We want a small toy camera quadcopter for teenagers and first-time pilots, for the back garden and the living room. Beginners lose track of which way it's facing and then fly it into a wall. So it needs a guard at each corner that lights up, with a different colour per corner, and it has to hold its own height. We'd make 100,000 a year. I need the craft with its battery, no handset, to leave the factory at about €14.

The shipping tray gives you 320 x 320 mm and 120 mm of height, ready to fly. Keep it under 170 g, with six minutes in the air per charge. It lands on short grass, so I want 30 mm of air under everything but whatever it stands on. It'll be sat on and crashed: think of a 50 N hand flat on top, a 15 N knock on a guard's tip from ahead or straight in toward the body, and a 1 m fall onto a hard floor on any side. None of that may break it. If someone blocks a propeller, all of them must stop within half a second. Owners will change propellers themselves, and it must be impossible to fit the wrong one.

Use the 720p WiFi camera we already buy. It has an 8.5 mm square head on a ribbon and a 22 x 11.6 mm board with its own antenna, and it takes 1 W at 3.7 V. Our charging lead is for a single 3.7 V lithium cell, charged outside the craft. The toy rules say the battery may only be reached with a tool, and whatever fastens its door must stay on the door or the toy. How you make it and who supplies it is up to you.

---

**Lift from one small cell**

Mass, flight time and price pull against each other, so I begin with the rotors. At the 170 g limit each of four rotors lifts 0.417 N. The simplest toy drives 60 mm propellers straight from small motors. The ideal air power is then 4 x 3.27 = 13 W, and real blades need about 23 W at the shaft. A 600 mAh cell holds 2.2 Wh, which over six minutes is 22 W for everything. That layout fails before motor losses. With 126 mm propellers the ideal power falls to 6.2 W, about 11 W at the shaft.

The tray sets how large they can be. With the shafts 140 mm apart, the blades span 266 mm, neighbouring discs clear each other by more than 13 mm, and there is room left for guards.

Brushless motors would turn such propellers directly, but each needs a three-phase driver. The €14 aim points to brushed coreless motors, 8.5 x 20 mm, driven by one MOSFET each. Blocked, such a motor draws 6 A and gives (6 - 0.15) x 0.75 = 4.4 mN m. A rotor needs 5.1 mN m just to hover, so it has to be geared.

One spur stage of module 0.3, 13 teeth on 80, gives 6.15:1 at 13.95 mm centres. With 90% through the gears, 1.5 A gives 5.6 mN m at the rotor and 2.05 A gives about 7.9. Hover at 37 g a rotor takes 5.1 mN m at 4,100 rpm, and full throttle 7.8 at 5,050. I aim at a flying mass of 130 g, but my estimates for the groups add up to 148 g, so I rate the drives at 148. At 170 g hover would need 5.9 mN m, above the rated torque, so I can't spend the whole allowance.

**A drive that comes out whole**

The motor hangs shaft down in a tower beside the rotor shaft. One mount holds the motor and two oiled bronze bushes, so a single moulding sets the gear centres. It is glass-filled PA6, because ABS would lose its grip on a warm motor. Straight pads, 8.42 mm across, grip the 8.5 mm can. The pinion is PA6 and the wheel acetal, so they can run dry.

Lift passes from the propeller through hub, shaft, gear and a steel washer into the lower bush. The gear is pressed flush with the shaft's foot and the hub until it meets the shaft's end. That leaves 0.4 mm of end play with nothing to adjust.

The shaft is hardened 420 stainless, 2 mm, with a 1.8 mm neck inside the hub. A 15 N side blow at the propeller acts 18.5 mm above the start of the neck: 15 x 18.5 / 0.573 = 485 MPa, under half the yield of this steel at 48 HRC.

The mount's two screws are reached through holes in the gear, so the drive is built and run on the bench first. Clockwise hubs have two flats and anticlockwise hubs three. A propeller goes only onto its own. With flats 2.2 mm tall and the screw's seat 3.3 mm up in the propeller, a wrong one standing on the flats would still let the 5 mm screw reach 1.7 mm into the hub. So the flats are 5.2 mm tall and the seat is 6.3 mm up, which ends the tip 1.3 mm short. Upside down, a propeller of either hand could be screwed on through its socket. Its own hub therefore rises 5 mm past the seat, and the tip ends 1 mm short there too.

**Arms that resist a twist**

Separate arms would make smaller moulds. But I estimate 25 N at each hub when the craft lands on its back. Over 70 mm that is 1.75 N m, and a screwed root 10 mm deep would load its screws with 175 N, too much for small screws in ABS. Deck, arms and pods are therefore one ABS moulding. A wall round the flight board carries the bending from arm to arm.

That moulding has to be open below to leave its mould, and an open arm twists easily. A 15 N knock from ahead puts 10.6 N across the arm, 44 mm above its middle, which is 467 N mm. In an open channel with 1 mm walls and a 26.6 mm outline, the shear is 3 x 467 / 26.6 = 53 MPa, and ABS yields in tension at 42. Closed, with about 77 mm² inside, it is 467 / (2 x 77) = 3 MPa. So the lower frame carries four strips that close the arms, and four pairs of ribs in each arm key into them.

**Guards and legs**

A full ring round each rotor protects best. At 70 mm radius it is 440 mm long, against 91 mm for a guard that covers only the outer end. In the same hollow, lit section that is nearly five times the plastic, and I have already allowed 15 g for four short ones. I choose short guards that sweep up past the blade tips. Against a flat wall they touch about 3 mm before the blades do. Between them the blades stay open to a finger or a chair leg. That can cut a hand, so each rotor must get a thin, unlit hoop round its blade tips, held by guard and arm; its stiffness has to be worked out, and what its grams take from lift and flight time. The model that follows doesn't have this hoop, and it can't be released without it.

Each guard is tinted polypropylene with a string of twelve chip lamps inside its rails. Such hollow rails can't leave a mould in one piece, so two halves are welded by ultrasound. A T-shaped key slides up into the pod's wall, and the pod base traps it. The legs are two polypropylene loops that snap into the lower frame and can bend on landing.

**Moulding, wiring and the board**

At 100,000 a year all the plastic pieces are injection moulded, with draft and walls mostly near 1 mm. The four corners share their pod base, mount, gears and shaft. The flight board is a four-layer FR4 board. Motors, bushes, washers, lamps, cell, camera, plugs and screws are bought.

Each arm carries two motor leads along one wall and two lamp leads along the other. All end in keyed plugs on the board. The camera's plug is of a different series from the lamps', because its socket has no series resistor. A barometer under open foam gives the height. A shunt under each motor's MOSFET lets the controller hold it to 2.1 A and see a blocked rotor.

**Putting it together, and getting back in**

The guards go into the pods first, then the drives, then the pod bases. The lower frame follows with the camera already in it. The board goes on top and is plugged in, then the headlights, button and canopy, the legs and the propellers. The cell slides in last, from the tail. Its plug pair is joined outside the craft and stowed across the tail.

A propeller comes off with one screw. A motor is more work: its leads lie in the closed arm, so the canopy and lower frame come off too. I accept that in a toy.

**Check against the brief**

- Size, 320 x 320 x 120 mm: met, about 273 x 273 x 102 over the guards. Beyond the blades the tray leaves almost 27 mm a side for the hoops.
- Mass, 170 g: to be tested on a scale. I aim at 130 g, and adding the groups gives 148 g before the hoops.
- Six minutes: 0.6 Ah at 5 A in hover is 7.2 minutes to empty, and less with the hoops. To be tested.
- Lift: I estimate 56 g a rotor on a fresh cell and 46 g at 3.7 V, or 1.5 and 1.24 times 148 g, which leaves out the hoops. This is the thinnest margin in the design, and a thrust stand must settle it.
- 30 mm of air: met, 36.4 mm under the guards' pegs and 38 under the belly.
- 50 N on top: to be tested.
- 15 N on a guard's tip: to be tested in both directions. From ahead I expect corners at the arm's ends to yield a little and the tip to keep about 1 mm of set. That stays open: those corners need larger radii or thicker walls, unless the buyer agrees that such a set is no break.
- 1 m fall: to be tested, in the cold too. On its back I expect local yielding in two rounded corners of the wall round the board, so that 2 mm wall must be made stronger there. The guards' tips stand 9 mm higher than the propellers and land first, and the arms have to be worked out for that longer lever too.
- Blocked propeller: to be tested with the firmware. Cutting the motors after 0.2 s isn't enough, because halting a free propeller in the 0.3 s left takes over 2.6 mN m throughout, and its drag starts at 5.1 and fades to 1.3 at half speed. So each motor has a second MOSFET that shorts it as a brake, at some cost and load on the gears. The brake fades too and by my estimate takes about 0.22 s from full throttle. The controller cuts and brakes all four after 0.2 s, which makes 0.2 + 0.22 = 0.42 s.
- Wrong propeller: it doesn't go over the flats, and the screw doesn't reach the hub from one that stands on top of them or lies upside down. Whether an owner can force it down by hand is to be tested.
- Height hold: to be tested.
- Lit guards, one colour per corner: met, yellow and blue at the front right and left, green and red behind them.
- Camera and single cell: met for the camera, with an 8.58 mm pocket for its 8.5 mm head, a seat for its 22 x 11.6 mm board and a 1 A plug for its 0.27 A. The camera takes only power from the board, and the cell, a single 3.7 V one, comes out to charge. Whether the charging lead fits its BT2.0 plug is a question to the buyer; if it doesn't, the plug pair must change.
- Battery door: the need for a tool is met by one M2 screw into a brass insert. Its thread is driven in through the cover's 1.7 mm hole and stays behind it; whether it can be worked out again is to be tested. The price is a screwdriver at every charge.
- €14: not costed. Prices for all parts, the hoops and assembly have to be added up before release. Brushed motors, single drive MOSFETs and shared corner pieces serve it.

design.py (build123d, millimetres) builds the pieces and their assembly, and ends with product, the parts list, where each made piece names the folder of its shop programs. Its other words: bodies: what moves as one, the first standing still; joins: how the copies of a body hold; joints: a tree, each at 0 in the pose drawn; holds_by: the pair that keeps a setting, or hand, or load; stops: copies that meet at the end of a range; couples: gears, screws, belts and cables; cables: drawn only; order: each copy with the way it comes from, and how far; show: about six seconds of the product at work; set: formed after fitting; yearly: how many are made in a year; spec: the ratings, loads, sizes and flows of such a product; drives: what moves each axis; balances: it walks, flies, swims or balances; tolerances: datums, sizes and fits that matter, by piece. Part 1 of 3:

FILE: design.py
"""Toy camera quadcopter: four geared rotors on a fixed X frame, with lit guards. The nose points to -y."""

from functools import cache
from math import acos, atan2, copysign, cos, degrees, hypot, pi, radians, sin, sqrt, tan

from build123d import *


# ---- Layout
SPACING = 140
ARM_R = SPACING / sqrt(2)  # centre of the craft to a rotor shaft
ARMS = {"front right": 225, "front left": 315, "rear left": 45, "rear right": 135}  # heading of each arm
CLOCKWISE = ("front right", "rear left")
WALL, POD_WALL = 1.0, 0.9
DRAFT = 1.0
SHUT_OFF = 3.0  # draft where steel shuts on steel
GAP = 0.15  # between mouldings that only meet

# ---- Tapping screws: shank, length, head, head height, pilot, clearance hole, counterbore
SMALL_D, SMALL_L, SMALL_HEAD, SMALL_HEAD_H, SMALL_PILOT, SMALL_CLEAR, SMALL_BORE = 1.4, 5, 2.7, 1.16, 1.1, 1.7, 2.9
SHELL_D, SHELL_L, SHELL_HEAD, SHELL_HEAD_H, SHELL_PILOT, SHELL_CLEAR, SHELL_BORE = 1.7, 6, 3.2, 1.41, 1.35, 2.1, 3.6
SHELL_BOSS, SHELL_CUP, SHELL_GRIP, PILOT_L = 4.0, 5.6, 1.4, 5.5
COVER_D, COVER_L, COVER_HEAD, COVER_HEAD_H, INSERT = 2, 8, 4, 1.6, (3, 4)  # captive M2 with an ISO 7045 head, in a brass insert, opened at every charge
COVER_WAIST, COVER_THREAD, COVER_HOLE, COVER_SEAT = 1.4, 3, 1.7, 44.6  # its thread is driven through the cover's hole once, and then stays behind it

# ---- Body: half contours (x, y) from nose to tail, at heights from the seam outward
SEAM_Z = 55
SEAM = [(0, -42), (8, -41.7), (15.3, -39.3), (22.4, -33.2), (26.9, -23), (27.9, -9.5), (27.7, 6), (26, 20), (20.3, 33), (11.5, 44.5), (0, 50)]
CANOPY = [
    (SEAM_Z, SEAM),
    (59.5, [(0, -38.6), (7.6, -38), (14.6, -35), (21.4, -30.8), (26.3, -21.6), (27.4, -9), (27.2, 6), (25.2, 19.5), (18.2, 31.2), (9.8, 42.6), (0, 48.2)]),
    (63.3, [(0, -32), (7.1, -32), (13.9, -32), (20.4, -28.6), (25, -19.8), (26.2, -8.2), (26.2, 5.7), (24.2, 18.4), (15.6, 28.4), (7.8, 39.6), (0, 45.5)]),
    (66, [(0, -24.5), (6.2, -24.4), (12, -23.8), (17.3, -21), (21.4, -14.8), (23.5, -5.8), (24.1, 5.2), (22.2, 16.2), (13, 24.4), (5.9, 34.6), (0, 41)]),
    (68.3, [(0, -14), (4.7, -13.8), (9, -13), (12.8, -11), (16, -7), (18.2, -2), (19, 5), (17.2, 13), (9.4, 19), (4, 25.6), (0, 30)]),
    (69.5, [(0, -3), (1.7, -2.9), (3.2, -2.4), (4.4, -1.3), (5.3, 0.4), (5.7, 2.6), (5.7, 5.4), (5, 8.4), (3.2, 10.8), (1.5, 12.3), (0, 13)]),
]
BELLY = [
    (SEAM_Z, SEAM),
    (49.5, [(0, -41.7), (7.9, -41.4), (15.2, -39.2), (21.9, -33.3), (24.5, -22.6), (24.8, -9.5), (24.6, 6), (23.3, 19.5), (19, 31.5), (11, 42.5), (0, 47.8)]),
    (44, [(0, -41.3), (7.8, -41.1), (14.9, -39.1), (21, -33.4), (22.3, -22.2), (21.8, -9.5), (21.5, 6), (20.7, 18.5), (17.6, 29.8), (10.3, 39.8), (0, 44.7)]),
    (39.9, [(0, -40.7), (7.4, -40.5), (13.9, -38.5), (18.8, -32.8), (19.3, -21.6), (18.6, -9.5), (18.3, 6), (17.6, 17.5), (15.4, 27.6), (9.1, 36.4), (0, 40.7)]),
    (38, [(0, -38), (6.1, -37.8), (11.3, -35.8), (14.6, -30.2), (14.8, -20.4), (14.3, -9.5), (14.2, 6), (13.7, 16), (12, 24.8), (7.2, 32), (0, 35.5)]),
]
CANOPY_WALL, BELLY_WALL = 1.15, 1.0
BELLY_Z = BELLY[-1][0]
FLOOR_Z = BELLY_Z + BELLY_WALL
GROOVE_DEPTH = 0.25
GROOVES = [  # width, and the line in plan
    (0.8, [(18.4, 14), (18.9, -5.5), (19.6, -8.5), (24.6, -13.3)]),
    (1.1, [(16.4, -1), (16.8, -8), (17.6, -10.5), (21.2, -15.5)]),
    (0.8, [(9.6, 10), (10.2, 6), (10.2, -8.5), (9.2, -11.5), (7, -12.8)]),
    (0.6, [(5.6, 14.6), (12, 15), (17.4, 14.6)]),
    (0.6, [(8, -37.7), (8.5, -38.6), (8.8, -39.5)]),
]
CHIN_LINE = [(0.6, [(-0.5, -40.1), (7, -39.9), (13.2, -38), (17.4, -33.4)])]
BROW, BROW_HEIGHT = [(1.6, [(9.4, -33.8), (13, -31.8), (17.5, -29.8), (21.5, -27.4)])], 0.5
NOSE_LINE = (52.9, 15, 0.6)  # height, length, width

# ---- Spine and grille: rows (y, half width, top)
SPINE_REAR = [(13, 6.4, 71.2), (0, 6.3, 71.3), (-14.5, 6.1, 70.2)]
SPINE_SCOOP = [(-13.5, 5.9, 69.9), (-19, 6, 68.9), (-24, 7.1, 67.8), (-30, 8, 66.5), (-38.5, 8.2, 64.5)]
SPINE_CROWN, SPINE_CORNER = 0.7, 2.4
SPINE_BROW = (-30.2, 4.4, 1.1, 66.8)  # y, half width, half length and top of the ridge over the grille
GRILLE_FACE = [(-31.6, 65.6), (-33.8, 65.2), (-36.5, 62.2), (-37.5, 61.7)]  # side view (y, z)
GRILLE_BARS, GRILLE_PITCH, GRILLE_BAR, GRILLE_Y = 6, 2.4, 1.1, (-36.3, -34.2)
SPINE_PEGS, SPINE_PEG, CANOPY_GATE = [(0, 6), (0, -20)], 2.0, (0, 1.5)

# ---- Power button
BUTTON_Y, BUTTON_SIZE, BUTTON_TOP, BUTTON_SEAT, BUTTON_TRAVEL = 32.5, (6, 4), 68, 63, 0.25
BUTTON_PLAY, SWITCH_H = 0.4, 5  # the cap lies on the switch, this far under its seat

# ---- Nose
LAMP_X, LENS_R, LENS_FRONT, LENS_BACK, LENS_FLANGE = 14.7, 4.9, -41.8, -30.5, 5.7
LENS_DOME = (3.7, 2)  # radius and height of the dome that stands on a lens's shoulder
EYE_Z, BEZEL, BEZEL_FRONT, BEZEL_SEAT, BEZEL_BACK = 47.7, 9.7, -42.8, -39.6, -38.3
EYE_D, BARREL_D = 3.5, 6
VENT_X, VENT_SIZE, VENT_Z = 13.3, (4, 1.1), (48.2, 45.5, 42.8)
CAMERA_SCREWS, CAMERA_Y, CAMERA_Z, CAMERA_T = [(-8.5, -28.5), (8.5, -28.5)], -26.6, 45, 1
SENSOR, SENSOR_L, SENSOR_POCKET = 8.5, 5, 3  # the camera head's square block, and how deep the bezel holds it

# ---- Deck, board and cell
DECK_Z = 49
TIE_EDGE = [(21, 11.3), (13.7, 22.5)]  # the deck's edge across an arm's root
TIE_BEAD, TIE_H = [*TIE_EDGE, (10.7, 22.5), (21, 6.7)], 0.8  # the bead along that edge
DECK = [(0, -32), (7, -32), (9, -34.5), (16.5, -34.5), (18, -32), (17.7, -26.3), *[(x, -y) for x, y in TIE_EDGE[::-1]], *TIE_EDGE, (15, 23.8), (15, 34), (4, 45), (0, 45)]
WINDOW_X, WINDOW_Y, WINDOW = 8.5, 7.5, 10  # four windows under the board; the web outside each ties an arm's two walls together
DECK_WINDOWS = [*[(i * WINDOW_X, j * WINDOW_Y, WINDOW, WINDOW) for j in (-1, 1) for i in (-1, 1)], (0, 27.3, 7.6, 5.8), (0, 35.4, 12, 4), (-8, -27, 5, 5), (8, -27, 5, 5)]
TRAY, TRAY_WALL, TRAY_CORNER = (41, 44.4), 2, 6  # width, length, wall and corner at the foot; the wall round the board carries the arms' bending from arm to arm
TRAY_TOP, TRAY_HIGH, TRAY_SPAN = 58, 61.4, 28  # its top sweeps up in arcs of this span to each arm's crown, and leaves no notch there
TRAY_SILL, TRAY_SILL_R = 17, 5  # the flat under the board's tail, and the radius of its two corners
TRAY_BEAM, TAIL_RIB_Y = (22.4, 24, 2.8, 47.95), 31.8  # y, length, thickness and foot of the beam under the board's tail
CANOPY_SCREWS, CANOPY_FOOT = [(-11, 31), (11, 31)], 52  # reached through the battery opening
HOOK_Y, HOOK_Z, HOOK_WIDTH, HOOK_BARB = -28.55, 50.8, 5, 0.9  # front face and catch of the canopy's hook
BELLY_SCREW_R, BELLY_CUP_Z = 33, 43.5
BOARD_Z, BOARD_T, BOARD_CORNER = 54, 0.8, 1
BOARD_TOP = BOARD_Z + BOARD_T
BOARD = [(0, -22), (13.5, -22), (19.5, -16), (19.5, 16), (13.5, 22), (7, 22), (7, 37.5), (0, 37.5)]
BOARD_SCREWS, BOARD_REST = [(-16.5, 0), (16.5, 0)], (0, -20.6)
CELL, CELL_Y = (25, 42, 8), -19  # 802540 pouch with its protection board
CELL_TAB = (10, 10.5, 0.15)  # the tape by which it is drawn out
RAIL_X, RAIL_TOP, RAIL_FLARE = CELL[0] / 2 + 0.5, 43.6, (0.6, 4)  # the bay's two rails, and how they open at its mouth
ROOT_R = BELLY_WALL / 2  # where rails, stop and bosses stand on the belly's floor
COVER_Y, COVER_HALF, COVER_SCREW, TONGUE_X = 26.5, 13.8, (0, 42), 9.5
THUMB_Y, THUMB_HALF = 10, 7.5  # the notch in the bay's floor, which the cover fills
MOTOR_SOCKETS = {"front right": (-15.9, -11.8), "front left": (15.9, -11.8), "rear left": (15.9, 11.8), "rear right": (-15.9, 11.8)}
GUARD_SOCKETS = {"front right": (-10.8, -18.8), "front left": (10.8, -18.8), "rear left": (10.8, 18.8), "rear right": (-10.8, 18.8)}
HEADLIGHT_SOCKETS, CAMERA_SOCKET = {"right headlight": (-5.4, -18.8), "left headlight": (5.4, -18.8)}, (0, -18.3)
EH = dict(pitch=2.5, size=(7.5, 3.8, 6), pin=0.64, hole=1.0, offset=-0.3, proud=2.1)  # JST EH, two poles
PICO = dict(pitch=1.25, size=(4.25, 3.2, 4.2), pin=0.3, hole=0.5, offset=0.45, proud=1.3)  # Molex PicoBlade, two poles
ZH = dict(pitch=1.5, size=(4.5, 3.5, 4.5), pin=0.5, hole=0.73, offset=-0.45, proud=1.1)  # JST ZH, two poles: the camera's alone, as its socket has no series resistor for a lamp
PLUG_GRIP = 0.04
CELL_SOCKET, CELL_PITCH, CELL_GRIP = (6, 4.2, 6), 2.0, 3  # BT2.0, in line
CELL_LEAD, CELL_LEAD_Y, CELL_HOLE, STOWED_Y = 1.3, 27.3, 1.1, 29.8  # 22 AWG: where the socket's lead leaves the board, and where the plugged pair lies
BAROMETER, PAD, PAD_CORNER = (0, 16.5), (6, 6, 3), 1
CELL_PAD, CELL_PAD_Y = (8, 12, 2), -4
CELL_PAD_SEAT = FLOOR_Z + CELL[2] + 0.75 * CELL_PAD[2]  # the foam is squeezed by a quarter between its seat and the cell
ANTENNA, ANTENNA_HOLE = (0, -14), 0.7

# ---- Arm: rows (distance from the centre, half width, shoulder, half width of the crown, top)
ARM = [(22, 7.1, 57.2, 3, 62.4), (35, 6.25, 56.2, 2.7, 61), (42, 5.85, 55.5, 2.5, 59.7), (54, 5.5, 55, 2.4, 58.8)]
ARM_END = 84
STRIP_END, STRIP_TOP = 76.2, DECK_Z + 1.2  # of the cover under the arm
STRIP_SCREW, STRIP_SEAT, STRIP_GRIP = (58 - ARM_R, 0), 51.6, 1.2
ARM_FINS, FIN_HALF = (46.3, 54.7), 3.3  # pass the skid's load into the arm, and keep the leads beside its socket
ARM_KEYS, ARM_KEY = (42, 61, 65.5, 70), (1.5, 1.3)  # ribs on both walls that key into the strip, so that the arm twists as a closed tube
NECK_WALL, NECK_X = 1.3, (-25, -16)  # the walls are thicker where an arm meets its tower

# ---- Pod: x runs outward from the rotor shaft
POD_R, POD_Z, POD_TOP, POD_EDGE = 15.8, 41.5, 66.5, 3.5
DISH = [(11.3, POD_TOP), (9.2, 64.6), (7.3, 64.6)]
COLLAR = [(7.25, 66.2), (5.2, 67.2), (5.1, 71.5)]
TOWER_X, TOWER_R, TOWER_TOP, TOWER_EDGE, SKIRT_TOP = -14.9, 7.5, 75.3, 2, 56.5
POD_SLOT, TOWER_SLOT = (10.4, 59.3, 2.5), (4.6, 67, 2.2)  # inner radius, sill, width
POSTS, POST_D, POST_Z, POST_STEP, POST_PIN, POST_TOP = [(15.3, -10), (15.3, 10)], 4.5, 44, 55, 2.8, 59.2
ARM_POST, ARM_POST_D = (-25.5, 0), 3.6
EAR_D, BASE_TOP = 4.7, POD_Z + POD_WALL
KEY_HALF, KEY_TOP, KEY_FLANGE = 2.1, 57, (12.7, 14.2, 4.3)  # the guard's T key: the flange's back, face and half width
KEY_PLAY, CRUSH_Y, CRUSH = 0.15, 3.3, 0.05  # two ribs on the wall cross the play, bite into the flange and draw the root onto its land
GUARD_LAND, LAND_DRAFT = (15.7, 18.8, 58.5), 0.6  # face, width and top of the seat that a guard's root bears on
LEAD_SLOT, LEAD_TOOTH = (9.7, 1.1, 3), (-13.6, 6.75)  # y, width and depth of the slot that holds the lamp's leads, and the tooth that keeps them off the motor

# ---- Drive
MODULE, PINION_TEETH, GEAR_TEETH, SHIFT, BACKLASH, DEDENDUM = 0.3, 13, 80, 0.3, 0.11, 1.5  # meshes with the centres 0.1 off either way
RATIO = GEAR_TEETH / PINION_TEETH
MOTOR_X = -MODULE * (PINION_TEETH + GEAR_TEETH) / 2
MOTOR_D, MOTOR_L, MOTOR_SHAFT, MOTOR_SHAFT_L, MOTOR_NOSE = 8.5, 20, 1.0, 5, 3.0
GEAR_HOLES = (7.2, 4.8)  # radius and size; the mount's screws go in and out through them
MOUNT_Z, MOUNT_R, MOUNT_SCREWS = 49.5, 14.55, [(0, -GEAR_HOLES[0]), (0, GEAR_HOLES[0])]
MOUNT_TOP = MOUNT_Z + WALL
TUBE_L, TUBE_D, TUBE_RIB_R, SLEEVE_D, SLEEVE_L = 19.7, 6, 4.4, 11, 10
MOTOR_BORE, MOTOR_PRESS = 8.6, 0.08
MOTOR_PAD, MOTOR_PADS = (1.2, 2.8), (WALL, 7.6)  # width and length of the straight pads that grip the can, and the heights of their two rings of four
BUSH, BUSH_PROUD = (2, 4, 2), 0.3  # only bronze meets the washer and the hub
WASHER = (2.1, 4, 0.3)
END_PLAY = 0.4  # the gear is pressed flush with the shaft's foot, the hub until its floor meets the shaft's head
WASHER_Z = MOUNT_Z - BUSH_PROUD - END_PLAY - WASHER[2]
SHAFT_D, SHAFT_L, SHAFT_Z, SHAFT_NECK, SHAFT_NECK_L = 2, 36, 44, 1.8, 9
PRESS, KNURL_PRESS = 0.04, 0.02  # on the diameter: of a bush, and of a shaft under its knurl
GEAR_Z, GEAR_FACE, GEAR_HUB = 45.3, 2.4, 4.6
PINION_Z, PINION_FACE = 45.1, 3.6
PINION_BORE_LIMITS = [-0.04, 0.02]  # its grip on the plain shaft carries all the torque, so the largest bore is still tight
HUB_Z, HUB_D, HUB_TOP = MOUNT_Z + TUBE_L + BUSH_PROUD, 7.2, 81.3
SPIGOT_D, SPIGOT_FLAT, SPIGOT_H = 4.8, 1.7, 5.2
FLATS = {"CW": 2, "CCW": 3}  # a propeller fits only the hub of its own hand

# ---- Propeller: rows (radius, leading edge y and z, trailing edge y and z, thickness), from its seat on the hub
BLADE = [
    (0, 7.4, 8.2, -7.4, 8.2, 3.1), (5, 6.9, 9.2, -8, 6.6, 2.4), (11, 6.6, 10.3, -10.7, 4.1, 1.3), (19, 6.5, 10.3, -15, 1.4, 0.95), (25, 6.5, 10.1, -17.6, -0.2, 0.9),
    (30, 6.4, 10, -16.9, 0.2, 0.9), (42, 6.4, 9.8, -13.6, 1.8, 0.85), (55, 6, 9.5, -10.4, 3.6, 0.85), (60, 5, 9.2, -8.6, 4.4, 0.85), (63, 2, 8.2, -5.2, 5.8, 0.85),
]
CAMBER, BLADE_FULLNESS, PROP_HUB = 0.08, 3.2, 7.4
PROP_SEAT, PROP_TOP, PROP_BORE = 6.3, 11.3, 3.8  # so high that the screw can't reach the hub from a wrong or upturned propeller

# ---- Guard: a straight, an arc and a straight; rows (length along it, half width, half depth)
GUARD_START, GUARD_RISE, GUARD_STRAIGHT, GUARD_BEND = (16, 51), (12.5, 62), 22, 60
GUARD = [(-4, 5.4, 7.6), (3, 7.3, 7.6), (12, 10.1, 7.4), (24, 12, 6.8), (36, 12.7, 6.4), (48, 12.9, 6.3), (60, 12.8, 6.4), (70, 12.3, 6.6), (78, 11.3, 6.9), (83.5, 9.7, 6.4), (87.5, 7.1, 5.2), (89.9, 3.9, 3.2), (90.8, 1.4, 1.2)]
GUARD_WALL, GUARD_ROOT = 0.8, GUARD_LAND[0]
GUARD_MOUTH = [(7.5, 0), (9, 3.6), (16, 6.4), (32, 7.8), (55, 8.2), (74, 7.6), (82.5, 4.8), (85.5, 0)]  # length along it, half width
GUARD_WINDOW = [(17, 0), (19, 3.2), (28, 5.8), (44, 6.8), (60, 6.6), (68, 4.4), (70.5, 0)]
GUARD_POSTS = [(38.2, 8.1, 58.6, 61.6, 22), (71, 8.6, 78.4, 81.4, 59.5)]  # x, y, shoulder, top, and the length along the guard at which the light string passes
GUARD_POST, GUARD_POST_PIN = 3, 1.6
GUARD_PINS, GUARD_STUD, GUARD_GUSSETS = [(9, -5.4), (88, 0)], 1.6, (49, 55.5)
DIRECTOR = (0.45, 0.35)  # foot and height of the weld's energy director
FOOT_X, FOOT_D, FOOT_Z = 18.7, 4.8, 36.4
STRING_Z, STRING_D, STRING_BEAD, STRING_LAMPS = 52.4, 0.6, 1.6, (17, 29, 41, 53, 65, 77)  # the light string lies inside both rails
STRING = [(9, 4.4, -1), (15, 8, -2), (22, 9.3, -2.4), (34, 9.9, -2.3), (47, 10.1, -2.3), (59.5, 10, -2.3), (70, 9.6, -2.2), (78, 8.2, -1.8), (83, 4.8, -1.2), (84.8, 0, -1)]  # along, across, toward the mouth

# ---- Skid: the rear half of the left one
SKID_ROOT, SKID_Z, SKID_SIZE = 35.8, 48, (3.7, 3.4)
SKID_PEG, SKID_PEG_L, SKID_BARB, SKID_SLIT = 4, 7, 0.4, (1.1, 50)  # a split peg whose barb snaps over its socket's top
SKID_SOCKET_X = SKID_ROOT * sqrt(2) - ARM_R
SKID = [(SKID_ROOT, SKID_ROOT, SKID_Z - 0.5), (38.7, 37.6, 39), (41.9, 40.8, 26), (43.6, 43.4, 13), (43.7, 44, 6), (42.8, 41.2, 2.6), (41.9, 38.2, 1.8), (40.8, 34.5, 1.7), (39.6, 26, 1.7), (39.5, 13, 1.7), (39.5, 0, 1.7)]

ARM_PLACES = {name: Rot(0, 0, heading) * Pos(ARM_R, 0, 0) for name, heading in ARMS.items()}
FRONT = Plane((0, 0, 0), x_dir=(-1, 0, 0), z_dir=(0, 1, 0))  # a sketch's y is up; its normal runs toward the tail
FLANK = Plane((0, 0, 0), x_dir=(0, 0, 1), z_dir=(0, 1, 0))  # a sketch's (x, y) is (z, x)


# ---------------------------------------------------------------- Drafted features
def lean(height, draft=DRAFT):
    return abs(height) * tan(radians(draft))


def peg(x, y, z0, z1, d, draft=DRAFT, plane=Plane.XY):
    """A round boss or core pin, d across at z0 and narrowing toward z1."""
    foot = Plane(plane.from_local_coords((x, y, z0)), x_dir=plane.x_dir, z_dir=plane.z_dir * copysign(1, z1 - z0))
    if not draft:
        return Solid.make_cylinder(d / 2, abs(z1 - z0), foot)
    return Solid.make_cone(d / 2, d / 2 - lean(z1 - z0, draft), abs(z1 - z0), foot)


def pilot(x, y, z, way, d):
    """A tapping screw's hole from z, upward (way 1) or downward (-1): d across at mid-depth, with a lead-in."""
    r, slope = d / 2, lean(PILOT_L / 2, 0.6)
    return turned([(0, 0), (r + 0.25, 0), (r + slope, way * 0.3), (r - slope, way * PILOT_L), (0, way * PILOT_L)]).moved(Pos(x, y, z))


def prism(points, z0, z1, draft=DRAFT, radius=0, plane=Plane.XY):
    """A polygon at z0, its corners rounded by radius, narrowing toward z1."""
    with BuildPart() as part:
        with BuildSketch(plane.offset(z0)) as outline:
            turn = sum(a[0] * b[1] - a[1] * b[0] for a, b in zip(points, [*points[1:], points[0]]))
            Polygon(*(points if turn > 0 else points[::-1]), align=None)
            if radius:
                fillet(outline.vertices(), radius)
        face = outline.sketch.face()
        extrude(face if z1 > z0 else -face, abs(z1 - z0), taper=draft)
    return part.part.solid()


def oblong(x, y, length, width):
    return [(x + i * length / 2, y + j * width / 2) for i, j in ((-1, -1), (1, -1), (1, 1), (-1, 1))]


def both_sides(half):
    """A whole outline from its half, which starts and ends on the centre line."""
    return [*half, *[(-x, y) for x, y in half[-2:0:-1]]]


def corners(half):
    return [p for p in both_sides(half) if p[0]]


def turned(points, radii=()):
    """A profile (r, z) revolved about z; radii: (number of the corner, fillet)."""
    with BuildPart() as part:
        with BuildSketch(Plane.XZ) as profile:
            with BuildLine():
                Polyline(*points, close=True)
            make_face()
            for k, radius in radii:
                fillet(profile.vertices().sort_by_distance((*points[k], 0))[0], radius)
        revolve(axis=Axis.Z)
    return part.part.solid()


def ring(points):
    """A smooth closed curve through the points."""
    return Wire([Edge.make_spline([Vector(p) for p in points], periodic=True, parameters=list(range(len(points) + 1)))])


def oval(half_width, half_height, fullness, count=16):
    """Points round an oval, from its side; fullness 2 is an ellipse, 4 nearly square."""
    bulge = lambda v: copysign(abs(round(v, 9)) ** (2 / fullness), v)
    return [(half_width * bulge(cos(2 * pi * k / count)), half_height * bulge(sin(2 * pi * k / count))) for k in range(count)]


def eased(rows, count):
    """Rows at even steps of their first number, on curves through the given rows that never overshoot them."""
    steps = [b[0] - a[0] for a, b in zip(rows, rows[1:])]
    rates = [[(v - u) / h for u, v in zip(a, b)] for a, b, h in zip(rows, rows[1:], steps)]
    slopes = [rates[0], *([2 * p * q / (p + q) if p * q > 0 else 0 for p, q in zip(a, b)] for a, b in zip(rates, rates[1:])), rates[-1]]
    out = []
    for i in range(count):
        x = rows[0][0] + sum(steps) * i / (count - 1)
        k = min(sum(row[0] <= x for row in rows), len(steps)) - 1
        t, h = (x - rows[k][0]) / steps[k], steps[k]
        out.append(tuple((1 + 2 * t) * (1 - t) ** 2 * a + t * (1 - t) ** 2 * h * p + t * t * (3 - 2 * t) * b + t * t * (t - 1) * h * q for a, b, p, q in zip(rows[k], rows[k + 1], slopes[k], slopes[k + 1])))
    return out


# ---------------------------------------------------------------- The body's skin
@cache
def skin(side, inset=0.0):
    """The canopy (side 1) or the belly (-1) as a solid; with inset, the room inside it, which runs 1 past the seam."""
    levels, rows, run = CANOPY if side > 0 else BELLY, [], 0
    for (z, half), (z0, half0) in zip(levels, [levels[0], *levels]):
        run += sum(hypot(x - x0, y - y0, z - z0) for (x, y), (x0, y0) in zip(half, half0)) / len(half)
        rows.append((run, z, *[v for p in half for v in p]))
    grid = [[Vector(x, y, row[1]) for x, y in both_sides(list(zip(row[2::2], row[3::2])))] for row in eased(rows, 14)]
    if inset:
        outer, grid = grid, []
        for i, row in enumerate(outer):
            grid.append([])
            for k, p in enumerate(row):
                along = row[(k + 1) % len(row)] - row[k - 1]
                steps = [(b[k] - a[k]).normalized() for a, b in zip(outer, outer[1:])][max(i - 1, 0):i + 1]
                normal = along.cross(sum(steps, Vector())).normalized() * side
                if i == 0:
                    q = p - normal * inset
                    grid[i].append(q + steps[0] * ((SEAM_Z - side - q.Z) / steps[0].Z))
                else:
                    grid[i].append(p - (Vector(0, 0, side) if i == len(outer) - 1 else normal) * inset)
    with BuildPart() as part:
        add(Solid.make_loft([ring(row[len(row) // 2:] + row[:len(row) // 2]) for row in grid]))
    return part.part.solid()


@cache
def arm(inset=0.0):
    """An arm in its pod's coordinates; with inset, the channel inside it or a notch round it."""
    foot = DECK_Z - (1 if inset else 0)
    with BuildPart() as part:
        for r, half, shoulder, crown, top in ARM:
            side = [(half - inset + lean(DECK_Z - foot), foot), (half - inset - lean(shoulder - DECK_Z), shoulder - 0.35 * inset), (crown - 0.45 * inset, top - inset)]
            with BuildSketch(Plane.YZ.offset(r - ARM_R)) as section:
                Polygon(*side, *[(-y, z) for y, z in side[::-1]], align=None)
                fillet(section.vertices().sort_by(Axis.Y)[2:], 2.6 - inset)
        loft(ruled=True)
        extrude(part.faces().sort_by(Axis.X)[-1], ARM_END - ARM[-1][0] + 0.5 * inset)
    return part.part.solid()


@cache
def tray_room():
    """The room inside the wall round the board, in which the arms end."""
    return prism(oblong(0, 0, *TRAY), DECK_Z, CANOPY[-1][0], -SHUT_OFF, TRAY_CORNER)


def skirt_outline(inset):
    """The flats that join the drum to the tower, sunk a little into both."""
    slope = acos((POD_R - TOWER_R) / -TOWER_X)
    drum, tower = POD_R - inset - 0.1, TOWER_R - inset - 0.1
    half = [(-drum * cos(slope), drum * sin(slope)), (TOWER_X - tower * cos(slope), tower * sin(slope))]
    return half + [(x, -y) for x, y in half[::-1]]


@cache
def pod(inset=0.0):
    """Drum, motor tower and the skirt between them; with inset, the room inside, open below and at the collar."""
    past = 1 if inset else 0
    foot = POD_Z - past
    with BuildPart() as part:
        wall = [(0, foot), (POD_R - inset + lean(past), foot), (POD_R - inset - lean(POD_TOP - POD_Z - inset), POD_TOP - inset)]
        dish = [(r + k * inset, z - inset) for (r, z), k in zip(DISH, (0.35, 0.35, -1))]
        collar = [(r - inset, z - 0.6 * inset) for r, z in COLLAR[:-1]] + [(COLLAR[-1][0] - inset, COLLAR[-1][1] + past), (0, COLLAR[-1][1] + past)]
        add(turned(wall + dish + collar, [(2, POD_EDGE - inset), (4, 2 + inset)]))
        tower = [(0, foot), (TOWER_R - inset + lean(past, 0.7), foot), (TOWER_R - inset - lean(TOWER_TOP - POD_Z, 0.7), TOWER_TOP - inset), (0, TOWER_TOP - inset)]
        add(turned(tower, [(2, TOWER_EDGE - inset)]).moved(Pos(TOWER_X, 0, 0)))
        for z, less in ((foot, -lean(past)), (SKIRT_TOP - 1 - 0.4 * inset, lean(SKIRT_TOP - POD_Z)), (SKIRT_TOP - inset, 1.3 - 0.6 * inset)):
            with BuildSketch(Plane.XY.offset(z)):
                Polygon(*skirt_outline(inset + less), align=None)
        loft(ruled=True)
    return part.part.solid()


def pod_slots():
    """Four slots over the drum's edge and four over the tower's."""
    return [
        prism(oblong((inner + outer) / 2, 0, outer - inner, width), sill, top, -2.2).moved(Pos(x, 0, 0) * Rot(0, 0, 45 + 90 * k))
        for x, (inner, sill, width), outer, top in ((0, POD_SLOT, POD_R + 1, POD_TOP + 0.5), (TOWER_X, TOWER_SLOT, TOWER_R + 0.1, TOWER_TOP + 1)) for k in range(4)
    ]


def post_place(x, y):
    """At the rotor shaft, with x pointing to a post."""
    return Rot(0, 0, degrees(atan2(y, x)))


def pod_reliefs():
    """What is open from below in a pod: the way to the arm, the guard's keyway and the room for the base's ears."""
    doorway = prism(oblong(-23, 0, 12, 2 * ARM[-1][1] + 0.2 + 2 * lean(DECK_Z - POD_Z + 1, SHUT_OFF)), POD_Z - 1, DECK_Z, SHUT_OFF)
    keyway = prism(oblong(POD_R - 0.6, 0, 4.4, 2 * KEY_HALF + 0.3), POD_Z - 1, KEY_TOP, SHUT_OFF)
    ears = [prism(oblong(hypot(*p) - 0.5, 0, 8, EAR_D + 0.7), POD_Z - 1, POST_Z, SHUT_OFF).moved(post_place(*p)) for p in POSTS]
    return [doorway, keyway, *ears]


def pod_pilots():
    """The screw holes of one arm and pod."""
    return [
        *[pilot(*p, POST_Z, 1, SMALL_PILOT) for p in (*POSTS, ARM_POST)],
        *[pilot(*p, MOUNT_TOP, 1, SMALL_PILOT) for p in MOUNT_SCREWS],
        pilot(BELLY_SCREW_R - ARM_R, 0, STRIP_TOP, 1, SHELL_PILOT),
        pilot(*STRIP_SCREW, STRIP_SEAT, 1, SMALL_PILOT),
    ]


def arm_half(r):
    """Half the width of an arm's channel at its foot, r from the centre."""
    (r0, half0, *_), (r1, half1, *_) = [pair for pair in zip(ARM, [*ARM[1:], (ARM_END, ARM[-1][1])]) if pair[0][0] <= r][-1]
    return half0 + (half1 - half0) * (r - r0) / (r1 - r0) - WALL


def arm_keys(more=0.0):
    """The keys along an arm's walls, in plan."""
    length, proud = ARM_KEY
    return [oblong(r - ARM_R, side * arm_half(r), length + 2 * more, 2 * (proud + more)) for r in ARM_KEYS for side in (-1, 1)]


def guard_land():
    """The seat of a guard's root: a shallow V, as the root has draft to both sides."""
    face, half, top = GUARD_LAND[0], GUARD_LAND[1] / 2, GUARD_LAND[2]
    return prism([(face - 3, -half), (face + lean(half), -half), (face, 0), (face + lean(half), half), (face - 3, half)], POD_Z, top, LAND_DRAFT)


def key_seat():
    """The flat inside a pod's wall behind a guard's flange, with its two crush ribs."""
    face, crest = KEY_FLANGE[1] + KEY_PLAY, KEY_FLANGE[1] - CRUSH
    rib = [(face, CRUSH_Y - 0.5), (crest, CRUSH_Y - 0.15), (crest, CRUSH_Y + 0.15), (face, CRUSH_Y + 0.5)]
    half = [*rib, (face, 6), (POD_R, 6)]
    with BuildPart() as seat:
        with BuildSketch(Plane.XY.offset(POD_Z)):
            Polygon(*[(x, -y) for x, y in half], *half[::-1], align=None)
        extrude(amount=(POD_TOP - POD_Z) / cos(radians(DRAFT)), dir=(-tan(radians(DRAFT)), 0, 1))
        add(pod(POD_WALL / 2), mode=Mode.INTERSECT)
    return seat.part


@cache
def arm_and_pod():
    with BuildPart() as ribs:
        add([prism(key, DECK_Z, ARM[0][4], -0.6) for key in arm_keys()])
        add([prism(oblong(r - ARM_R, 0, WALL, 2 * FIN_HALF), STRIP_TOP, ARM[0][4], -0.6) for r in ARM_FINS])
        add(arm(WALL / 2), mode=Mode.INTERSECT)
    with BuildPart() as neck:
        add([pod(POD_WALL / 2), arm(WALL / 2)])
        add(prism(oblong(sum(NECK_X) / 2, 0, NECK_X[1] - NECK_X[0], 20), STRIP_TOP + 0.4, TOWER_TOP, -0.6), mode=Mode.INTERSECT)
        add([pod(NECK_WALL), arm(NECK_WALL)], mode=Mode.SUBTRACT)
    with BuildPart() as bosses:
        y, width, depth = LEAD_SLOT
        for side in (-1, 1):
            add(peg(0, side * GEAR_HOLES[0], MOUNT_TOP, POD_TOP + 1, 3.2, -0.6))
            add(prism(oblong(0, side * y, POD_WALL, width + 2.2), MOUNT_TOP, POD_TOP, -0.6))
            add(prism(oblong(0, side * y, 3, width), MOUNT_TOP, MOUNT_TOP + depth, 0.6), mode=Mode.SUBTRACT)
            add(prism(oblong(LEAD_TOOTH[0], side * LEAD_TOOTH[1], 1.2, POD_WALL), MOUNT_TOP + 0.5, SKIRT_TOP - POD_WALL / 2, -0.6))
        add(pod(POD_WALL / 2), mode=Mode.INTERSECT)
    with BuildPart() as part:
        add(pod())
        add(arm())
        add(prism(oblong(-6.6, 0, 4.2, 3), 64, 69, 2))  # web from the collar to the tower
        for x, y in POSTS:
            add(peg(x, y, POST_Z, POST_STEP, POST_D, 0.6))
            add(peg(x, y, POST_STEP, POST_TOP, POST_PIN))
            add(prism(oblong(POD_R + 0.4, 0, 3, 1.8), POST_Z, POST_TOP - 0.5, 0.6).moved(post_place(x, y)))
        add(guard_land())
        add(pod(POD_WALL), mode=Mode.SUBTRACT)
        add(arm(WALL), mode=Mode.SUBTRACT)
        add(key_seat())
        add(pod_reliefs(), mode=Mode.SUBTRACT)
        add(peg(*STRIP_SCREW, STRIP_SEAT, ARM[-1][4] - WALL / 2, 3.4, -0.6))
        add([ribs.part, neck.part, bosses.part])
        add(prism(oblong(MOTOR_X + MOTOR_D / 2, 0, 4, 1.1), MOUNT_TOP + MOTOR_L + 0.3, TOWER_TOP, -DRAFT) & pod(POD_WALL / 2))  # keeps the motor down
        add(peg(*ARM_POST, POST_Z, ARM[-1][4] - WALL / 2, ARM_POST_D, -0.6))
        add(peg(BELLY_SCREW_R - ARM_R, 0, STRIP_TOP, 60.6, SHELL_BOSS, -0.6))
        add(pod_pilots(), mode=Mode.SUBTRACT)
        add(pod_slots(), mode=Mode.SUBTRACT)
    return part.part.solid()


def deck_holes():
    """What is cored from below in the deck."""
    return [
        *[peg(*p, DECK_Z - 1, CANOPY_FOOT - SHELL_GRIP, SHELL_BORE) for p in CANOPY_SCREWS],
        *[peg(*p, DECK_Z - 1, CANOPY_FOOT, SHELL_CLEAR, 0) for p in CANOPY_SCREWS],
        peg(*COVER_SCREW, DECK_Z, DECK_Z + INSERT[1] + 1, INSERT[0], 0.55),
        prism(oblong(0, HOOK_Y + 0.55, HOOK_WIDTH + 2, 4), DECK_Z, HOOK_Z),
    ]


def make_upper_frame():
    """Deck, four arms and four pods in one moulding, open below."""
    sill = BOARD_Z - 0.4
    with BuildPart() as tray:
        add(prism(oblong(0, 0, *[size + 2 * TRAY_WALL for size in TRAY]), DECK_Z, TRAY_HIGH, 0.6, TRAY_CORNER + TRAY_WALL))
        for plane in (Plane.XZ, Plane.YZ):
            with BuildSketch(plane):
                with BuildLine():
                    arc = ThreePointArc((-TRAY_SPAN / 2, TRAY_HIGH), (0, TRAY_TOP), (TRAY_SPAN / 2, TRAY_HIGH))
                    Line(arc @ 1, arc @ 0)
                make_face()
            extrude(amount=TRAY[1], both=True, mode=Mode.SUBTRACT)
        with BuildSketch(Plane.XZ) as dip:  # the way for the board's tail
            Polygon((-TRAY_SILL / 2, sill), (TRAY_SILL / 2, sill), (TRAY_SPAN / 2, TRAY_HIGH), (-TRAY_SPAN / 2, TRAY_HIGH), align=None)
            fillet(dip.vertices().group_by(Axis.Y)[0], TRAY_SILL_R)
        extrude(amount=-TRAY[1], mode=Mode.SUBTRACT)
        with Locations(*ARM_PLACES.values()):
            add(arm(WALL), mode=Mode.SUBTRACT)
            add(arm_and_pod())
        add(tray_room(), mode=Mode.SUBTRACT)
    with BuildPart() as frame:
        with BuildSketch(Plane.XY.offset(DECK_Z)):
            Polygon(*corners(DECK), align=None)
            for x, y, length, width in DECK_WINDOWS:
                with Locations((x, y)):
                    RectangleRounded(length, width, 1.5, mode=Mode.SUBTRACT)
            with Locations((-LAMP_X, LENS_BACK - WALL / 2), (LAMP_X, LENS_BACK - WALL / 2)):
                Rectangle(4.4, WALL + 0.2, mode=Mode.SUBTRACT)
        extrude(amount=WALL)
        add(prism(oblong(0, CELL_PAD_Y, CELL_PAD[0] - 0.1, CELL_PAD[1] + 1), DECK_Z, CELL_PAD_SEAT, 3))
        stop = oblong(0, BEZEL_BACK + SENSOR_L + 0.85, 6, 1.6)  # behind the camera head, takes a knock on the nose
        add([prism(stop, DECK_Z, EYE_Z - 1.2, 4), prism(stop, DECK_Z, CANOPY_FOOT)])
        add(tray.part)
        y, length, thick, foot = TRAY_BEAM
        add([prism(oblong(0, y, length, thick), DECK_Z, foot), prism(oblong(0, y, length - 2, thick), DECK_Z, sill)])
        add([prism([(i * x, j * y) for x, y in TIE_BEAD], DECK_Z + WALL, DECK_Z + WALL + TIE_H) for i in (-1, 1) for j in (-1, 1)])
        feet = frame.faces().filter_by(Plane.XY).sort_by_distance((0, 0, DECK_Z + WALL))[0].outer_wire().edges().sort_by(SortBy.LENGTH)
        fillet([*feet.filter_by(Axis.X)[-2:], *feet.filter_by(Axis.Y)[-2:]], WALL / 2)  # where the wall and the beam stand on the deck
        add([peg(*p, DECK_Z, CANOPY_FOOT, SHELL_CUP) for p in CANOPY_SCREWS])
        add([prism(oblong(0, TAIL_RIB_Y, length, 1.3), DECK_Z, top) for length, top in ((18, CANOPY_FOOT - 0.3), (13, BOARD_Z))])  # takes the push on the button
        add(prism(oblong(0, HOOK_Y + 0.55, HOOK_WIDTH + 4.4, 6.4), DECK_Z, CANOPY_FOOT))
        add([*[peg(*p, DECK_Z, BOARD_Z, 3.6) for p in BOARD_SCREWS], peg(*BOARD_REST, DECK_Z, BOARD_Z, 2)])
        add(peg(*COVER_SCREW, DECK_Z, DECK_Z + INSERT[1] + 2, 2 * INSERT[0] - 0.2))
        add(deck_holes() + [pilot(*p, BOARD_Z, -1, SMALL_PILOT) for p in BOARD_SCREWS], mode=Mode.SUBTRACT)
        add(prism(oblong(0, HOOK_Y + 1, HOOK_WIDTH + 0.5, 2.2), HOOK_Z, CANOPY_FOOT, -8), mode=Mode.SUBTRACT)
    return frame.part


# ---------------------------------------------------------------- Lower frame, battery cover
def lamp_seats():
    return [peg(side * LAMP_X, SEAM_Z, LENS_FRONT - 3, LENS_BACK + 1, 2 * LENS_R + 0.3, 0, FRONT) for side in (-1, 1)]


def arm_notch():
    edge = [(r - ARM_R, half + 0.1) for r, half, *_ in (ARM[0], ARM[2])]
    return prism([(x, -y) for x, y in edge] + edge[::-1], DECK_Z, SEAM_Z + 1, -SHUT_OFF)


def cover_opening(less=0.0):
    """The belly's tail, and the notch at which a thumb meets the cell."""
    tail = prism(oblong(0, COVER_Y + 20, 2 * (COVER_HALF - less) + 0.2, 40 - 2 * less), BELLY_Z - 1, DECK_Z - less, SHUT_OFF)
    return tail + prism(oblong(0, THUMB_Y + 15, 2 * (THUMB_HALF - less), 30 - 2 * less), BELLY_Z - 1, FLOOR_Z + 1, SHUT_OFF, 6 - less)


def nose_openings():
    """The bezel's window, the line over it and the six vents."""
    window = prism(oblong(0, EYE_Z, BEZEL + 0.25, BEZEL + 0.25), -38, -48, -DRAFT, 1.5, FRONT)
    vents = [prism(oblong(side * VENT_X, z, *VENT_SIZE), -33, -48, -0.6, 0.4, FRONT) for side in (-1, 1) for z in VENT_Z]
    line = prism(oblong(0, *NOSE_LINE), -41.45, -48, -DRAFT, 0, FRONT)
    return [window, line, *vents]


def skid_peg():
    """A skid's peg on the z axis: two barbed prongs, whose backs are ramps, so that a firm pull frees it."""
    top = SKID_Z + SKID_PEG_L + 0.05
    r = SKID_PEG / 2 - lean(top - SKID_Z, 0.6)
    with BuildPart() as part:
        add(turned([(0, top), (r, top), (r + SKID_BARB, top + 0.3), (r + SKID_BARB, top + 0.6), (r - 0.5, top + 2.1), (0, top + 2.1)]))
        add(prism(oblong(0, 0, 2.2, 2 * SKID_PEG), top, top + 3, 0), mode=Mode.INTERSECT)
        add(peg(0, 0, SKID_Z, top, SKID_PEG, 0.6))
        add(prism(oblong(0, 0, 2 * SKID_PEG, SKID_SLIT[0]), SKID_SLIT[1], top + 3, 0), mode=Mode.SUBTRACT)
    return part.part.solid()


def strip_holes():
    """What is cored from below in one arm's cover."""
    x = BELLY_SCREW_R - ARM_R
    return [
        peg(x, 0, BELLY_CUP_Z - 3, STRIP_TOP - SHELL_GRIP, SHELL_BORE + 0.2),
        peg(x, 0, BELLY_CUP_Z, STRIP_TOP, SHELL_CLEAR, 0),
        peg(*STRIP_SCREW, DECK_Z, STRIP_SEAT - STRIP_GRIP, SMALL_BORE + 0.1),
        peg(*STRIP_SCREW, DECK_Z, STRIP_SEAT, SMALL_CLEAR, 0),
        peg(SKID_SOCKET_X, 0, SKID_Z, SKID_Z + SKID_PEG_L, SKID_PEG + 0.1, 0.6),
        peg(SKID_SOCKET_X, 0, SKID_Z, SKID_Z + 0.6, SKID_PEG + 0.7, 30),
    ]


def make_lower_frame():
    """The belly with the battery bay, and the four strips that close the arms from below."""
    edge = [(r - ARM_R, half - WALL - 0.15) for r, half, *_ in [(30, *ARM[1][1:]), *ARM[1:]]] + [(STRIP_END - ARM_R, ARM[-1][1] - WALL - 0.15)]
    with BuildPart() as strip:
        with BuildSketch(Plane.XY.offset(DECK_Z)):
            Polygon(*[(x, -y) for x, y in edge], *edge[::-1], align=None)
            with Locations((ARM_POST[0] + 2, 0)):  # the fork passes the pod base's ear
                SlotOverall(EAR_D + 4.5, EAR_D + 0.5, mode=Mode.SUBTRACT)
            for key in arm_keys(GAP):
                Polygon(*key, align=None, mode=Mode.SUBTRACT)
        extrude(amount=STRIP_TOP - DECK_Z)
        add([peg(SKID_SOCKET_X, 0, DECK_Z, SKID_Z + SKID_PEG_L, SKID_PEG + 2.3, 0.6), peg(SKID_SOCKET_X, 0, DECK_Z, SKID_Z, SKID_PEG + 2.8, 20)])
        add(peg(*STRIP_SCREW, DECK_Z, STRIP_SEAT, SMALL_BORE + 2.2))
    with BuildPart() as inside:
        flare, mouth = RAIL_FLARE
        rail = [(RAIL_X, CELL_Y), (RAIL_X, COVER_Y - mouth), (RAIL_X + flare, COVER_Y - 0.3)]
        rail += [(x + WALL, y) for x, y in rail[::-1]]
        add([prism([(side * x, y) for x, y in rail], BELLY_Z, RAIL_TOP, 0.6) for side in (-1, 1)])
        add(prism(oblong(0, CELL_Y - 1, 14, 1.35), BELLY_Z, 43.1, 0.6))
        add([peg(*p, BELLY_Z, CAMERA_Z, 3.7) for p in CAMERA_SCREWS])
        add(prism(oblong(0, 0, 2 * RAIL_X + 6, 2 * COVER_Y + 12), BELLY_Z, FLOOR_Z, 0))
        floor = inside.faces().filter_by(Plane.XY).group_by(Axis.Z)[1][0]
        fillet(floor.inner_wires().edges(), ROOT_R)
        add([prism(oblong(side * (BEZEL / 2 + 0.9), BEZEL_SEAT - 1.95, 1.4, 4), BELLY_Z, EYE_Z + 4, 0.5) for side in (-1, 1)])
        add(skin(-1, BELLY_WALL / 2), mode=Mode.INTERSECT)
    with BuildPart() as belly:
        add(skin(-1))
        add(tracks(CHIN_LINE, BELLY_Z - 1, 4) - skin(-1).moved(Pos(0, 0, GROOVE_DEPTH)), mode=Mode.SUBTRACT)
        with Locations(*ARM_PLACES.values()):
            add(arm_notch(), mode=Mode.SUBTRACT)
            add(strip.part)
        add(skin(-1, BELLY_WALL), mode=Mode.SUBTRACT)
        add(inside.part)
        with Locations(*ARM_PLACES.values()):
            add(peg(BELLY_SCREW_R - ARM_R, 0, STRIP_TOP, BELLY_CUP_Z, SHELL_CUP + 0.2, 0.6))
            add(strip_holes(), mode=Mode.SUBTRACT)
        add([pilot(*p, CAMERA_Z, -1, SMALL_PILOT) for p in CAMERA_SCREWS], mode=Mode.SUBTRACT)
        add([*lamp_seats(), *nose_openings(), cover_opening()], mode=Mode.SUBTRACT)
    return belly.part


def cover_holes():
    """The head's well, and the hole that only the screw's waist passes freely."""
    return [peg(*COVER_SCREW, BELLY_Z, COVER_SEAT, COVER_HEAD + 0.6), peg(*COVER_SCREW, 40, COVER_SEAT + WALL, COVER_HOLE, 0)]


def make_battery_cover():
    """The belly's tail: two tongues lie on the bay's floor and stop the cell, one captive screw holds it."""
    stop = CELL_Y + CELL[1] + 0.5
    with BuildPart() as cover:
        add(skin(-1))
        add(skin(-1, BELLY_WALL), mode=Mode.SUBTRACT)
        add([prism(oblong(side * TONGUE_X, COVER_Y + 0.6, 2.6, 3.8), FLOOR_Z - 0.4, FLOOR_Z + 0.5, 0) for side in (-1, 1)])
        add(cover_opening(GAP), mode=Mode.INTERSECT)
        add(peg(*COVER_SCREW, DECK_Z, BELLY_Z, COVER_HEAD + 2.5, -DRAFT) & skin(-1, BELLY_WALL / 2))
        for side in (-1, 1):
            add(prism(oblong(side * TONGUE_X, stop + 2.5, 2.6, 5), FLOOR_Z + GAP, FLOOR_Z + 1.3, 0))
            add(prism(oblong(side * TONGUE_X, stop + 2.4, 1.3, 4.8), FLOOR_Z + 1.3, 44.5, 0.6))
        add(cover_holes(), mode=Mode.SUBTRACT)
        add(peg(*COVER_SCREW, DECK_Z, COVER_SEAT + WALL, COVER_D + 0.7), mode=Mode.SUBTRACT)  # takes the whole thread when the screw is undone
    return cover.part

# ---------------------------------------------------------------- Canopy, spine, button
def button_oval(more, z0, z1, draft=DRAFT):
    with BuildPart() as part:
        for z, less in ((z0, 0), (z1, copysign(lean(z1 - z0, draft), draft))):
            with BuildSketch(Plane.XY.offset(z)):
                with Locations((0, BUTTON_Y)):
                    SlotOverall(2 * (BUTTON_SIZE[0] + more - less), 2 * (BUTTON_SIZE[1] + more - less))
        loft(ruled=True)
    return part.part.solid()


def grille_slots(more=0.0):
    front, back = GRILLE_Y
    return [prism(oblong((k - (GRILLE_BARS - 1) / 2) * GRILLE_PITCH, (front + back) / 2, GRILLE_BAR + more, back - front + more), 59, 67, 0.6) for k in range(GRILLE_BARS)]


def grille_front():
    """All that lies ahead of the grille's face."""
    (y0, z0), (y1, z1) = GRILLE_FACE[0], GRILLE_FACE[-1]
    return prism([(y0 + 0.2, 70), *GRILLE_FACE, (y1 - 0.1, 56), (-45, 56), (-45, 70)], -12, 12, 0, plane=Plane.YZ)


def tracks(lines, foot=SEAM_Z + 0.5, height=16.5):
    """Upright strips along lines in plan, on both sides of the body."""
    with BuildPart() as strips:
        with BuildSketch(Plane.XY.offset(foot)):
            for width, line in lines:
                with BuildLine():
                    FilletPolyline(*line, radius=2)
                    offset(amount=width / 2)
                make_face()
            mirror(about=Plane.YZ)
        extrude(amount=height)
    return strips.part


def hook_window():
    """The slot over the hook's barb, hidden by the spine; its floor is the barb's ramp."""
    tip = HOOK_Y - HOOK_BARB
    side = [(HOOK_Y, HOOK_Z), (HOOK_Y + lean(70 - HOOK_Z, SHUT_OFF), 70), (tip - 1.6, 70), (tip - 0.55, HOOK_Z - 0.45), (tip, HOOK_Z - 0.45)]
    return prism(side, -HOOK_WIDTH, HOOK_WIDTH, 0, plane=Plane.YZ) & prism(oblong(0, HOOK_Y, HOOK_WIDTH, 8), HOOK_Z - 1, 70, -SHUT_OFF)


def make_canopy():
    with BuildPart() as hook:  # holds the front down
        tip, top = HOOK_Y - HOOK_BARB, 64.4
        side = [(tip, top), (tip, HOOK_Z - 0.7), (HOOK_Y + 0.2, HOOK_Z - 2.6), (HOOK_Y + 1.1, HOOK_Z - 2.6), (HOOK_Y + 2, top)]
        add(prism(side, -HOOK_WIDTH, HOOK_WIDTH, 0, plane=Plane.YZ))
        add(prism(oblong(0, HOOK_Y, HOOK_WIDTH, 8), top, HOOK_Z - 3, 0.6), mode=Mode.INTERSECT)
    with BuildPart() as inside:
        add([peg(*p, CANOPY_FOOT, 70, SHELL_BOSS, -0.6) for p in CANOPY_SCREWS])
        add(button_oval(1.2, BUTTON_SEAT, 70, -DRAFT))
        add(skin(1, CANOPY_WALL / 2), mode=Mode.INTERSECT)
        add([peg(*p, CANOPY_FOOT, SEAM_Z, SHELL_BOSS, -0.6) for p in CANOPY_SCREWS])
    with BuildPart() as bars:
        add(grille_slots())
        add([grille_front(), skin(1, CANOPY_WALL / 2)], mode=Mode.SUBTRACT)
    with BuildPart() as canopy:
        add(skin(1))
        add(tracks(BROW) & skin(1).moved(Pos(0, 0, BROW_HEIGHT)))
        add(tracks(GROOVES) - skin(1).moved(Pos(0, 0, -GROOVE_DEPTH)), mode=Mode.SUBTRACT)
        add([skin(1, CANOPY_WALL), *lamp_seats()], mode=Mode.SUBTRACT)
        with Locations(*ARM_PLACES.values()):
            add(arm(-GAP), mode=Mode.SUBTRACT)
        add([inside.part, bars.part, hook.part])
        add(hook_window(), mode=Mode.SUBTRACT)
        add(button_oval(0.2, BUTTON_SEAT - 1, 70), mode=Mode.SUBTRACT)
        add([pilot(*p, CANOPY_FOOT, 1, SHELL_PILOT) for p in CANOPY_SCREWS], mode=Mode.SUBTRACT)
        add([peg(*p, 64, 71, SPINE_PEG + 0.2, 0) for p in SPINE_PEGS], mode=Mode.SUBTRACT)
    return canopy.part


def make_spine():
    """The black spine and air scoop, which lies on the canopy; the canopy's bars show through its grille."""
    with BuildPart() as spine:
        for rows in (SPINE_REAR, SPINE_SCOOP):
            for y, half, top in rows:
                with BuildSketch(FRONT.offset(y)) as section:
                    with BuildLine():
                        ThreePointArc((half, top - SPINE_CROWN), (0, top), (-half, top - SPINE_CROWN))
                        Polyline((-half, top - SPINE_CROWN), (-half - 0.5, top - 9), (half + 0.5, top - 9), (half, top - SPINE_CROWN))
                    make_face()
                    fillet(section.vertices().group_by(Axis.Y)[-1], 0.7)
            loft()
        y, half, length, top = SPINE_BROW
        add(Solid.make_loft([ring([(u, y + v, z) for u, v in oval(half - less, length - less / 2, 2.2)]) for z, less in ((top - 1.2, -0.6), (top, 1.2))]))
        front = GRILLE_FACE[-1][0]
        add(prism(oblong(0, 0, 2 * SPINE_SCOOP[-1][1] + 1.6, -2 * front - 0.3), SEAM_Z, 73, 0.6, SPINE_CORNER), mode=Mode.INTERSECT)
        add([skin(1), grille_front(), *grille_slots(0.1)], mode=Mode.SUBTRACT)
        add(peg(*CANOPY_GATE, CANOPY[-1][0] - 0.2, CANOPY[-1][0] + 0.6, 3.6, 15), mode=Mode.SUBTRACT)  # room for the canopy's gate
        for x, y in SPINE_PEGS:
            top = skin(1).find_intersection_points(Axis((x, y, 80), (0, 0, -1)))[0][0].Z
            add(peg(x, y, top + 0.6, top - 2.2, SPINE_PEG, 0))
    return spine.part


def make_power_button():
    """Lies nearly flush, so that the canopy stops the finger."""
    flange = BUTTON_SEAT - BUTTON_PLAY
    with BuildPart() as button:
        add(button_oval(0, flange, BUTTON_TOP - 0.6))
        fillet(button.edges().group_by(Axis.Z)[-1], 0.6)
        add(peg(0, BUTTON_Y, BUTTON_TOP - 0.6, BUTTON_TOP, 6, 40))
        add(button_oval(1.1, flange - WALL, flange))
        add(button_oval(-WALL, flange - WALL, BUTTON_TOP - 1.7), mode=Mode.SUBTRACT)
        add(peg(0, BUTTON_Y, BOARD_TOP + SWITCH_H, BUTTON_TOP - 1, 2, -DRAFT))
    return button.part


# ---------------------------------------------------------------- Nose
def make_nose_bezel():
    """The floor of its pocket lies on z = 0, and it looks along +z."""
    depth, ears = BEZEL_BACK - BEZEL_FRONT, BEZEL_BACK - BEZEL_SEAT
    with BuildPart() as bezel:
        add(prism(oblong(0, 0, BEZEL, BEZEL), 0, depth, 0.6, 1.5))
        fillet(bezel.edges().group_by(Axis.Z)[-1], 0.35)
        add(prism(oblong(0, 0, BEZEL + 3.2, 6), 0, ears, 0))
        collar = oblong(0, 0, SENSOR + 2.4, SENSOR + 2.4)  # its square pocket sets the camera's horizon
        add([prism(collar, 0, WALL, 0, 0.8), prism(collar, 0, -SENSOR_POCKET, DRAFT, 0.8)])
        add(prism(oblong(0, 0, SENSOR + 0.08, SENSOR + 0.08), 0, -SENSOR_POCKET, -0.6), mode=Mode.SUBTRACT)
        add(prism(oblong(0, 0, BEZEL - 2.1, BEZEL - 2.1), depth, 2.8, 12, 0.9), mode=Mode.SUBTRACT)
        add([peg(0, 0, 0, 1.2, BARREL_D + 0.2, 0), peg(0, 0, 0, depth, EYE_D + 0.1, 0)], mode=Mode.SUBTRACT)
    return bezel.part


def make_headlight():
    """A bullet lens with a pocket for its lamp; its back lies on z = 0."""
    length = LENS_BACK - LENS_FRONT
    with BuildPart() as lens:
        r, high = LENS_DOME
        add(turned([(0, 0), (LENS_R, 0), (LENS_R, WALL), (LENS_R - lean(length), length - high), (r, length - high), (r - 0.6, length), (0, length)], [(3, 0.7), (5, 2.2)]))
        add(prism(oblong(0, -LENS_R + 0.6, 4.2, 2 * (LENS_FLANGE - LENS_R + 0.6)), 0, WALL, 0))  # key into the deck
        add([peg(0, 0, 0, 4.5, 7.6, 2), peg(0, 0, 0, 9.3, 3.2, 0.6)], mode=Mode.SUBTRACT)
    return lens.part


# ---------------------------------------------------------------- Drive
def base_outline(inset):
    """A sketch of the pod's room at its mouth, less inset."""
    with BuildSketch() as outline:
        Circle(POD_R - POD_WALL - inset)
        with Locations((TOWER_X, 0)):
            Circle(TOWER_R - POD_WALL - inset)
        Polygon(*skirt_outline(POD_WALL + inset), align=None)
    return outline.sketch


def base_holes():
    return [peg(*p, POD_Z, z, d, 0) for p in (*POSTS, ARM_POST) for z, d in ((POST_Z - 1.1, SMALL_BORE), (POST_Z, SMALL_CLEAR))]


def make_pod_base():
    """Closes a pod from below, and traps the guard's key."""
    with BuildPart() as tab:
        add(peg(TOWER_X, 0, POD_Z, DECK_Z, 2 * TOWER_R, 0.7))
        add(peg(TOWER_X, 0, BASE_TOP, DECK_Z, 2 * (TOWER_R - POD_WALL - 0.2), -0.7), mode=Mode.SUBTRACT)
        add(prism(oblong(-22.5, 0, 7, 2 * ARM[-1][1] + 2 * lean(DECK_Z - POD_Z, SHUT_OFF) - 0.1), POD_Z, DECK_Z, SHUT_OFF), mode=Mode.INTERSECT)
    with BuildPart() as base:
        with BuildSketch(Plane.XY.offset(POD_Z)):
            add(base_outline(GAP))
            with Locations((KEY_FLANGE[1] + 0.8, 0)):
                Rectangle(2, 13, mode=Mode.SUBTRACT)
            with Locations((POD_R - 1.3, 0)):
                Rectangle(2.4, 2 * KEY_HALF - 0.1)
            with PolarLocations(8.4, 6, 30):
                SlotOverall(8.6, 5.2, mode=Mode.SUBTRACT)
            with Locations((MOTOR_X - 3.4, 0)):
                SlotOverall(7, 2.4, rotation=90, mode=Mode.SUBTRACT)
        extrude(amount=POD_WALL)
        add(tab.part)
        add(peg(MOTOR_X, 0, POD_Z, PINION_Z - 0.6, 2))  # keeps the pinion from walking out of mesh
        for x, y in POSTS:
            add(prism(oblong(POD_R + 0.3, 0, 4.2, EAR_D - 0.3), POD_Z, BASE_TOP, 0).moved(post_place(x, y)))
            add(prism(oblong(POD_R + 0.75, 0, 3.3, EAR_D - 0.3), POD_Z, POST_Z, 0).moved(post_place(x, y)))
        add(prism(oblong(ARM_POST[0] + 2, 0, 3, 2), POD_Z, POST_Z, 0))
        add([peg(*p, POD_Z, POST_Z, EAR_D, 0) for p in (*POSTS, ARM_POST)])
        add(base_holes(), mode=Mode.SUBTRACT)
    return base.part
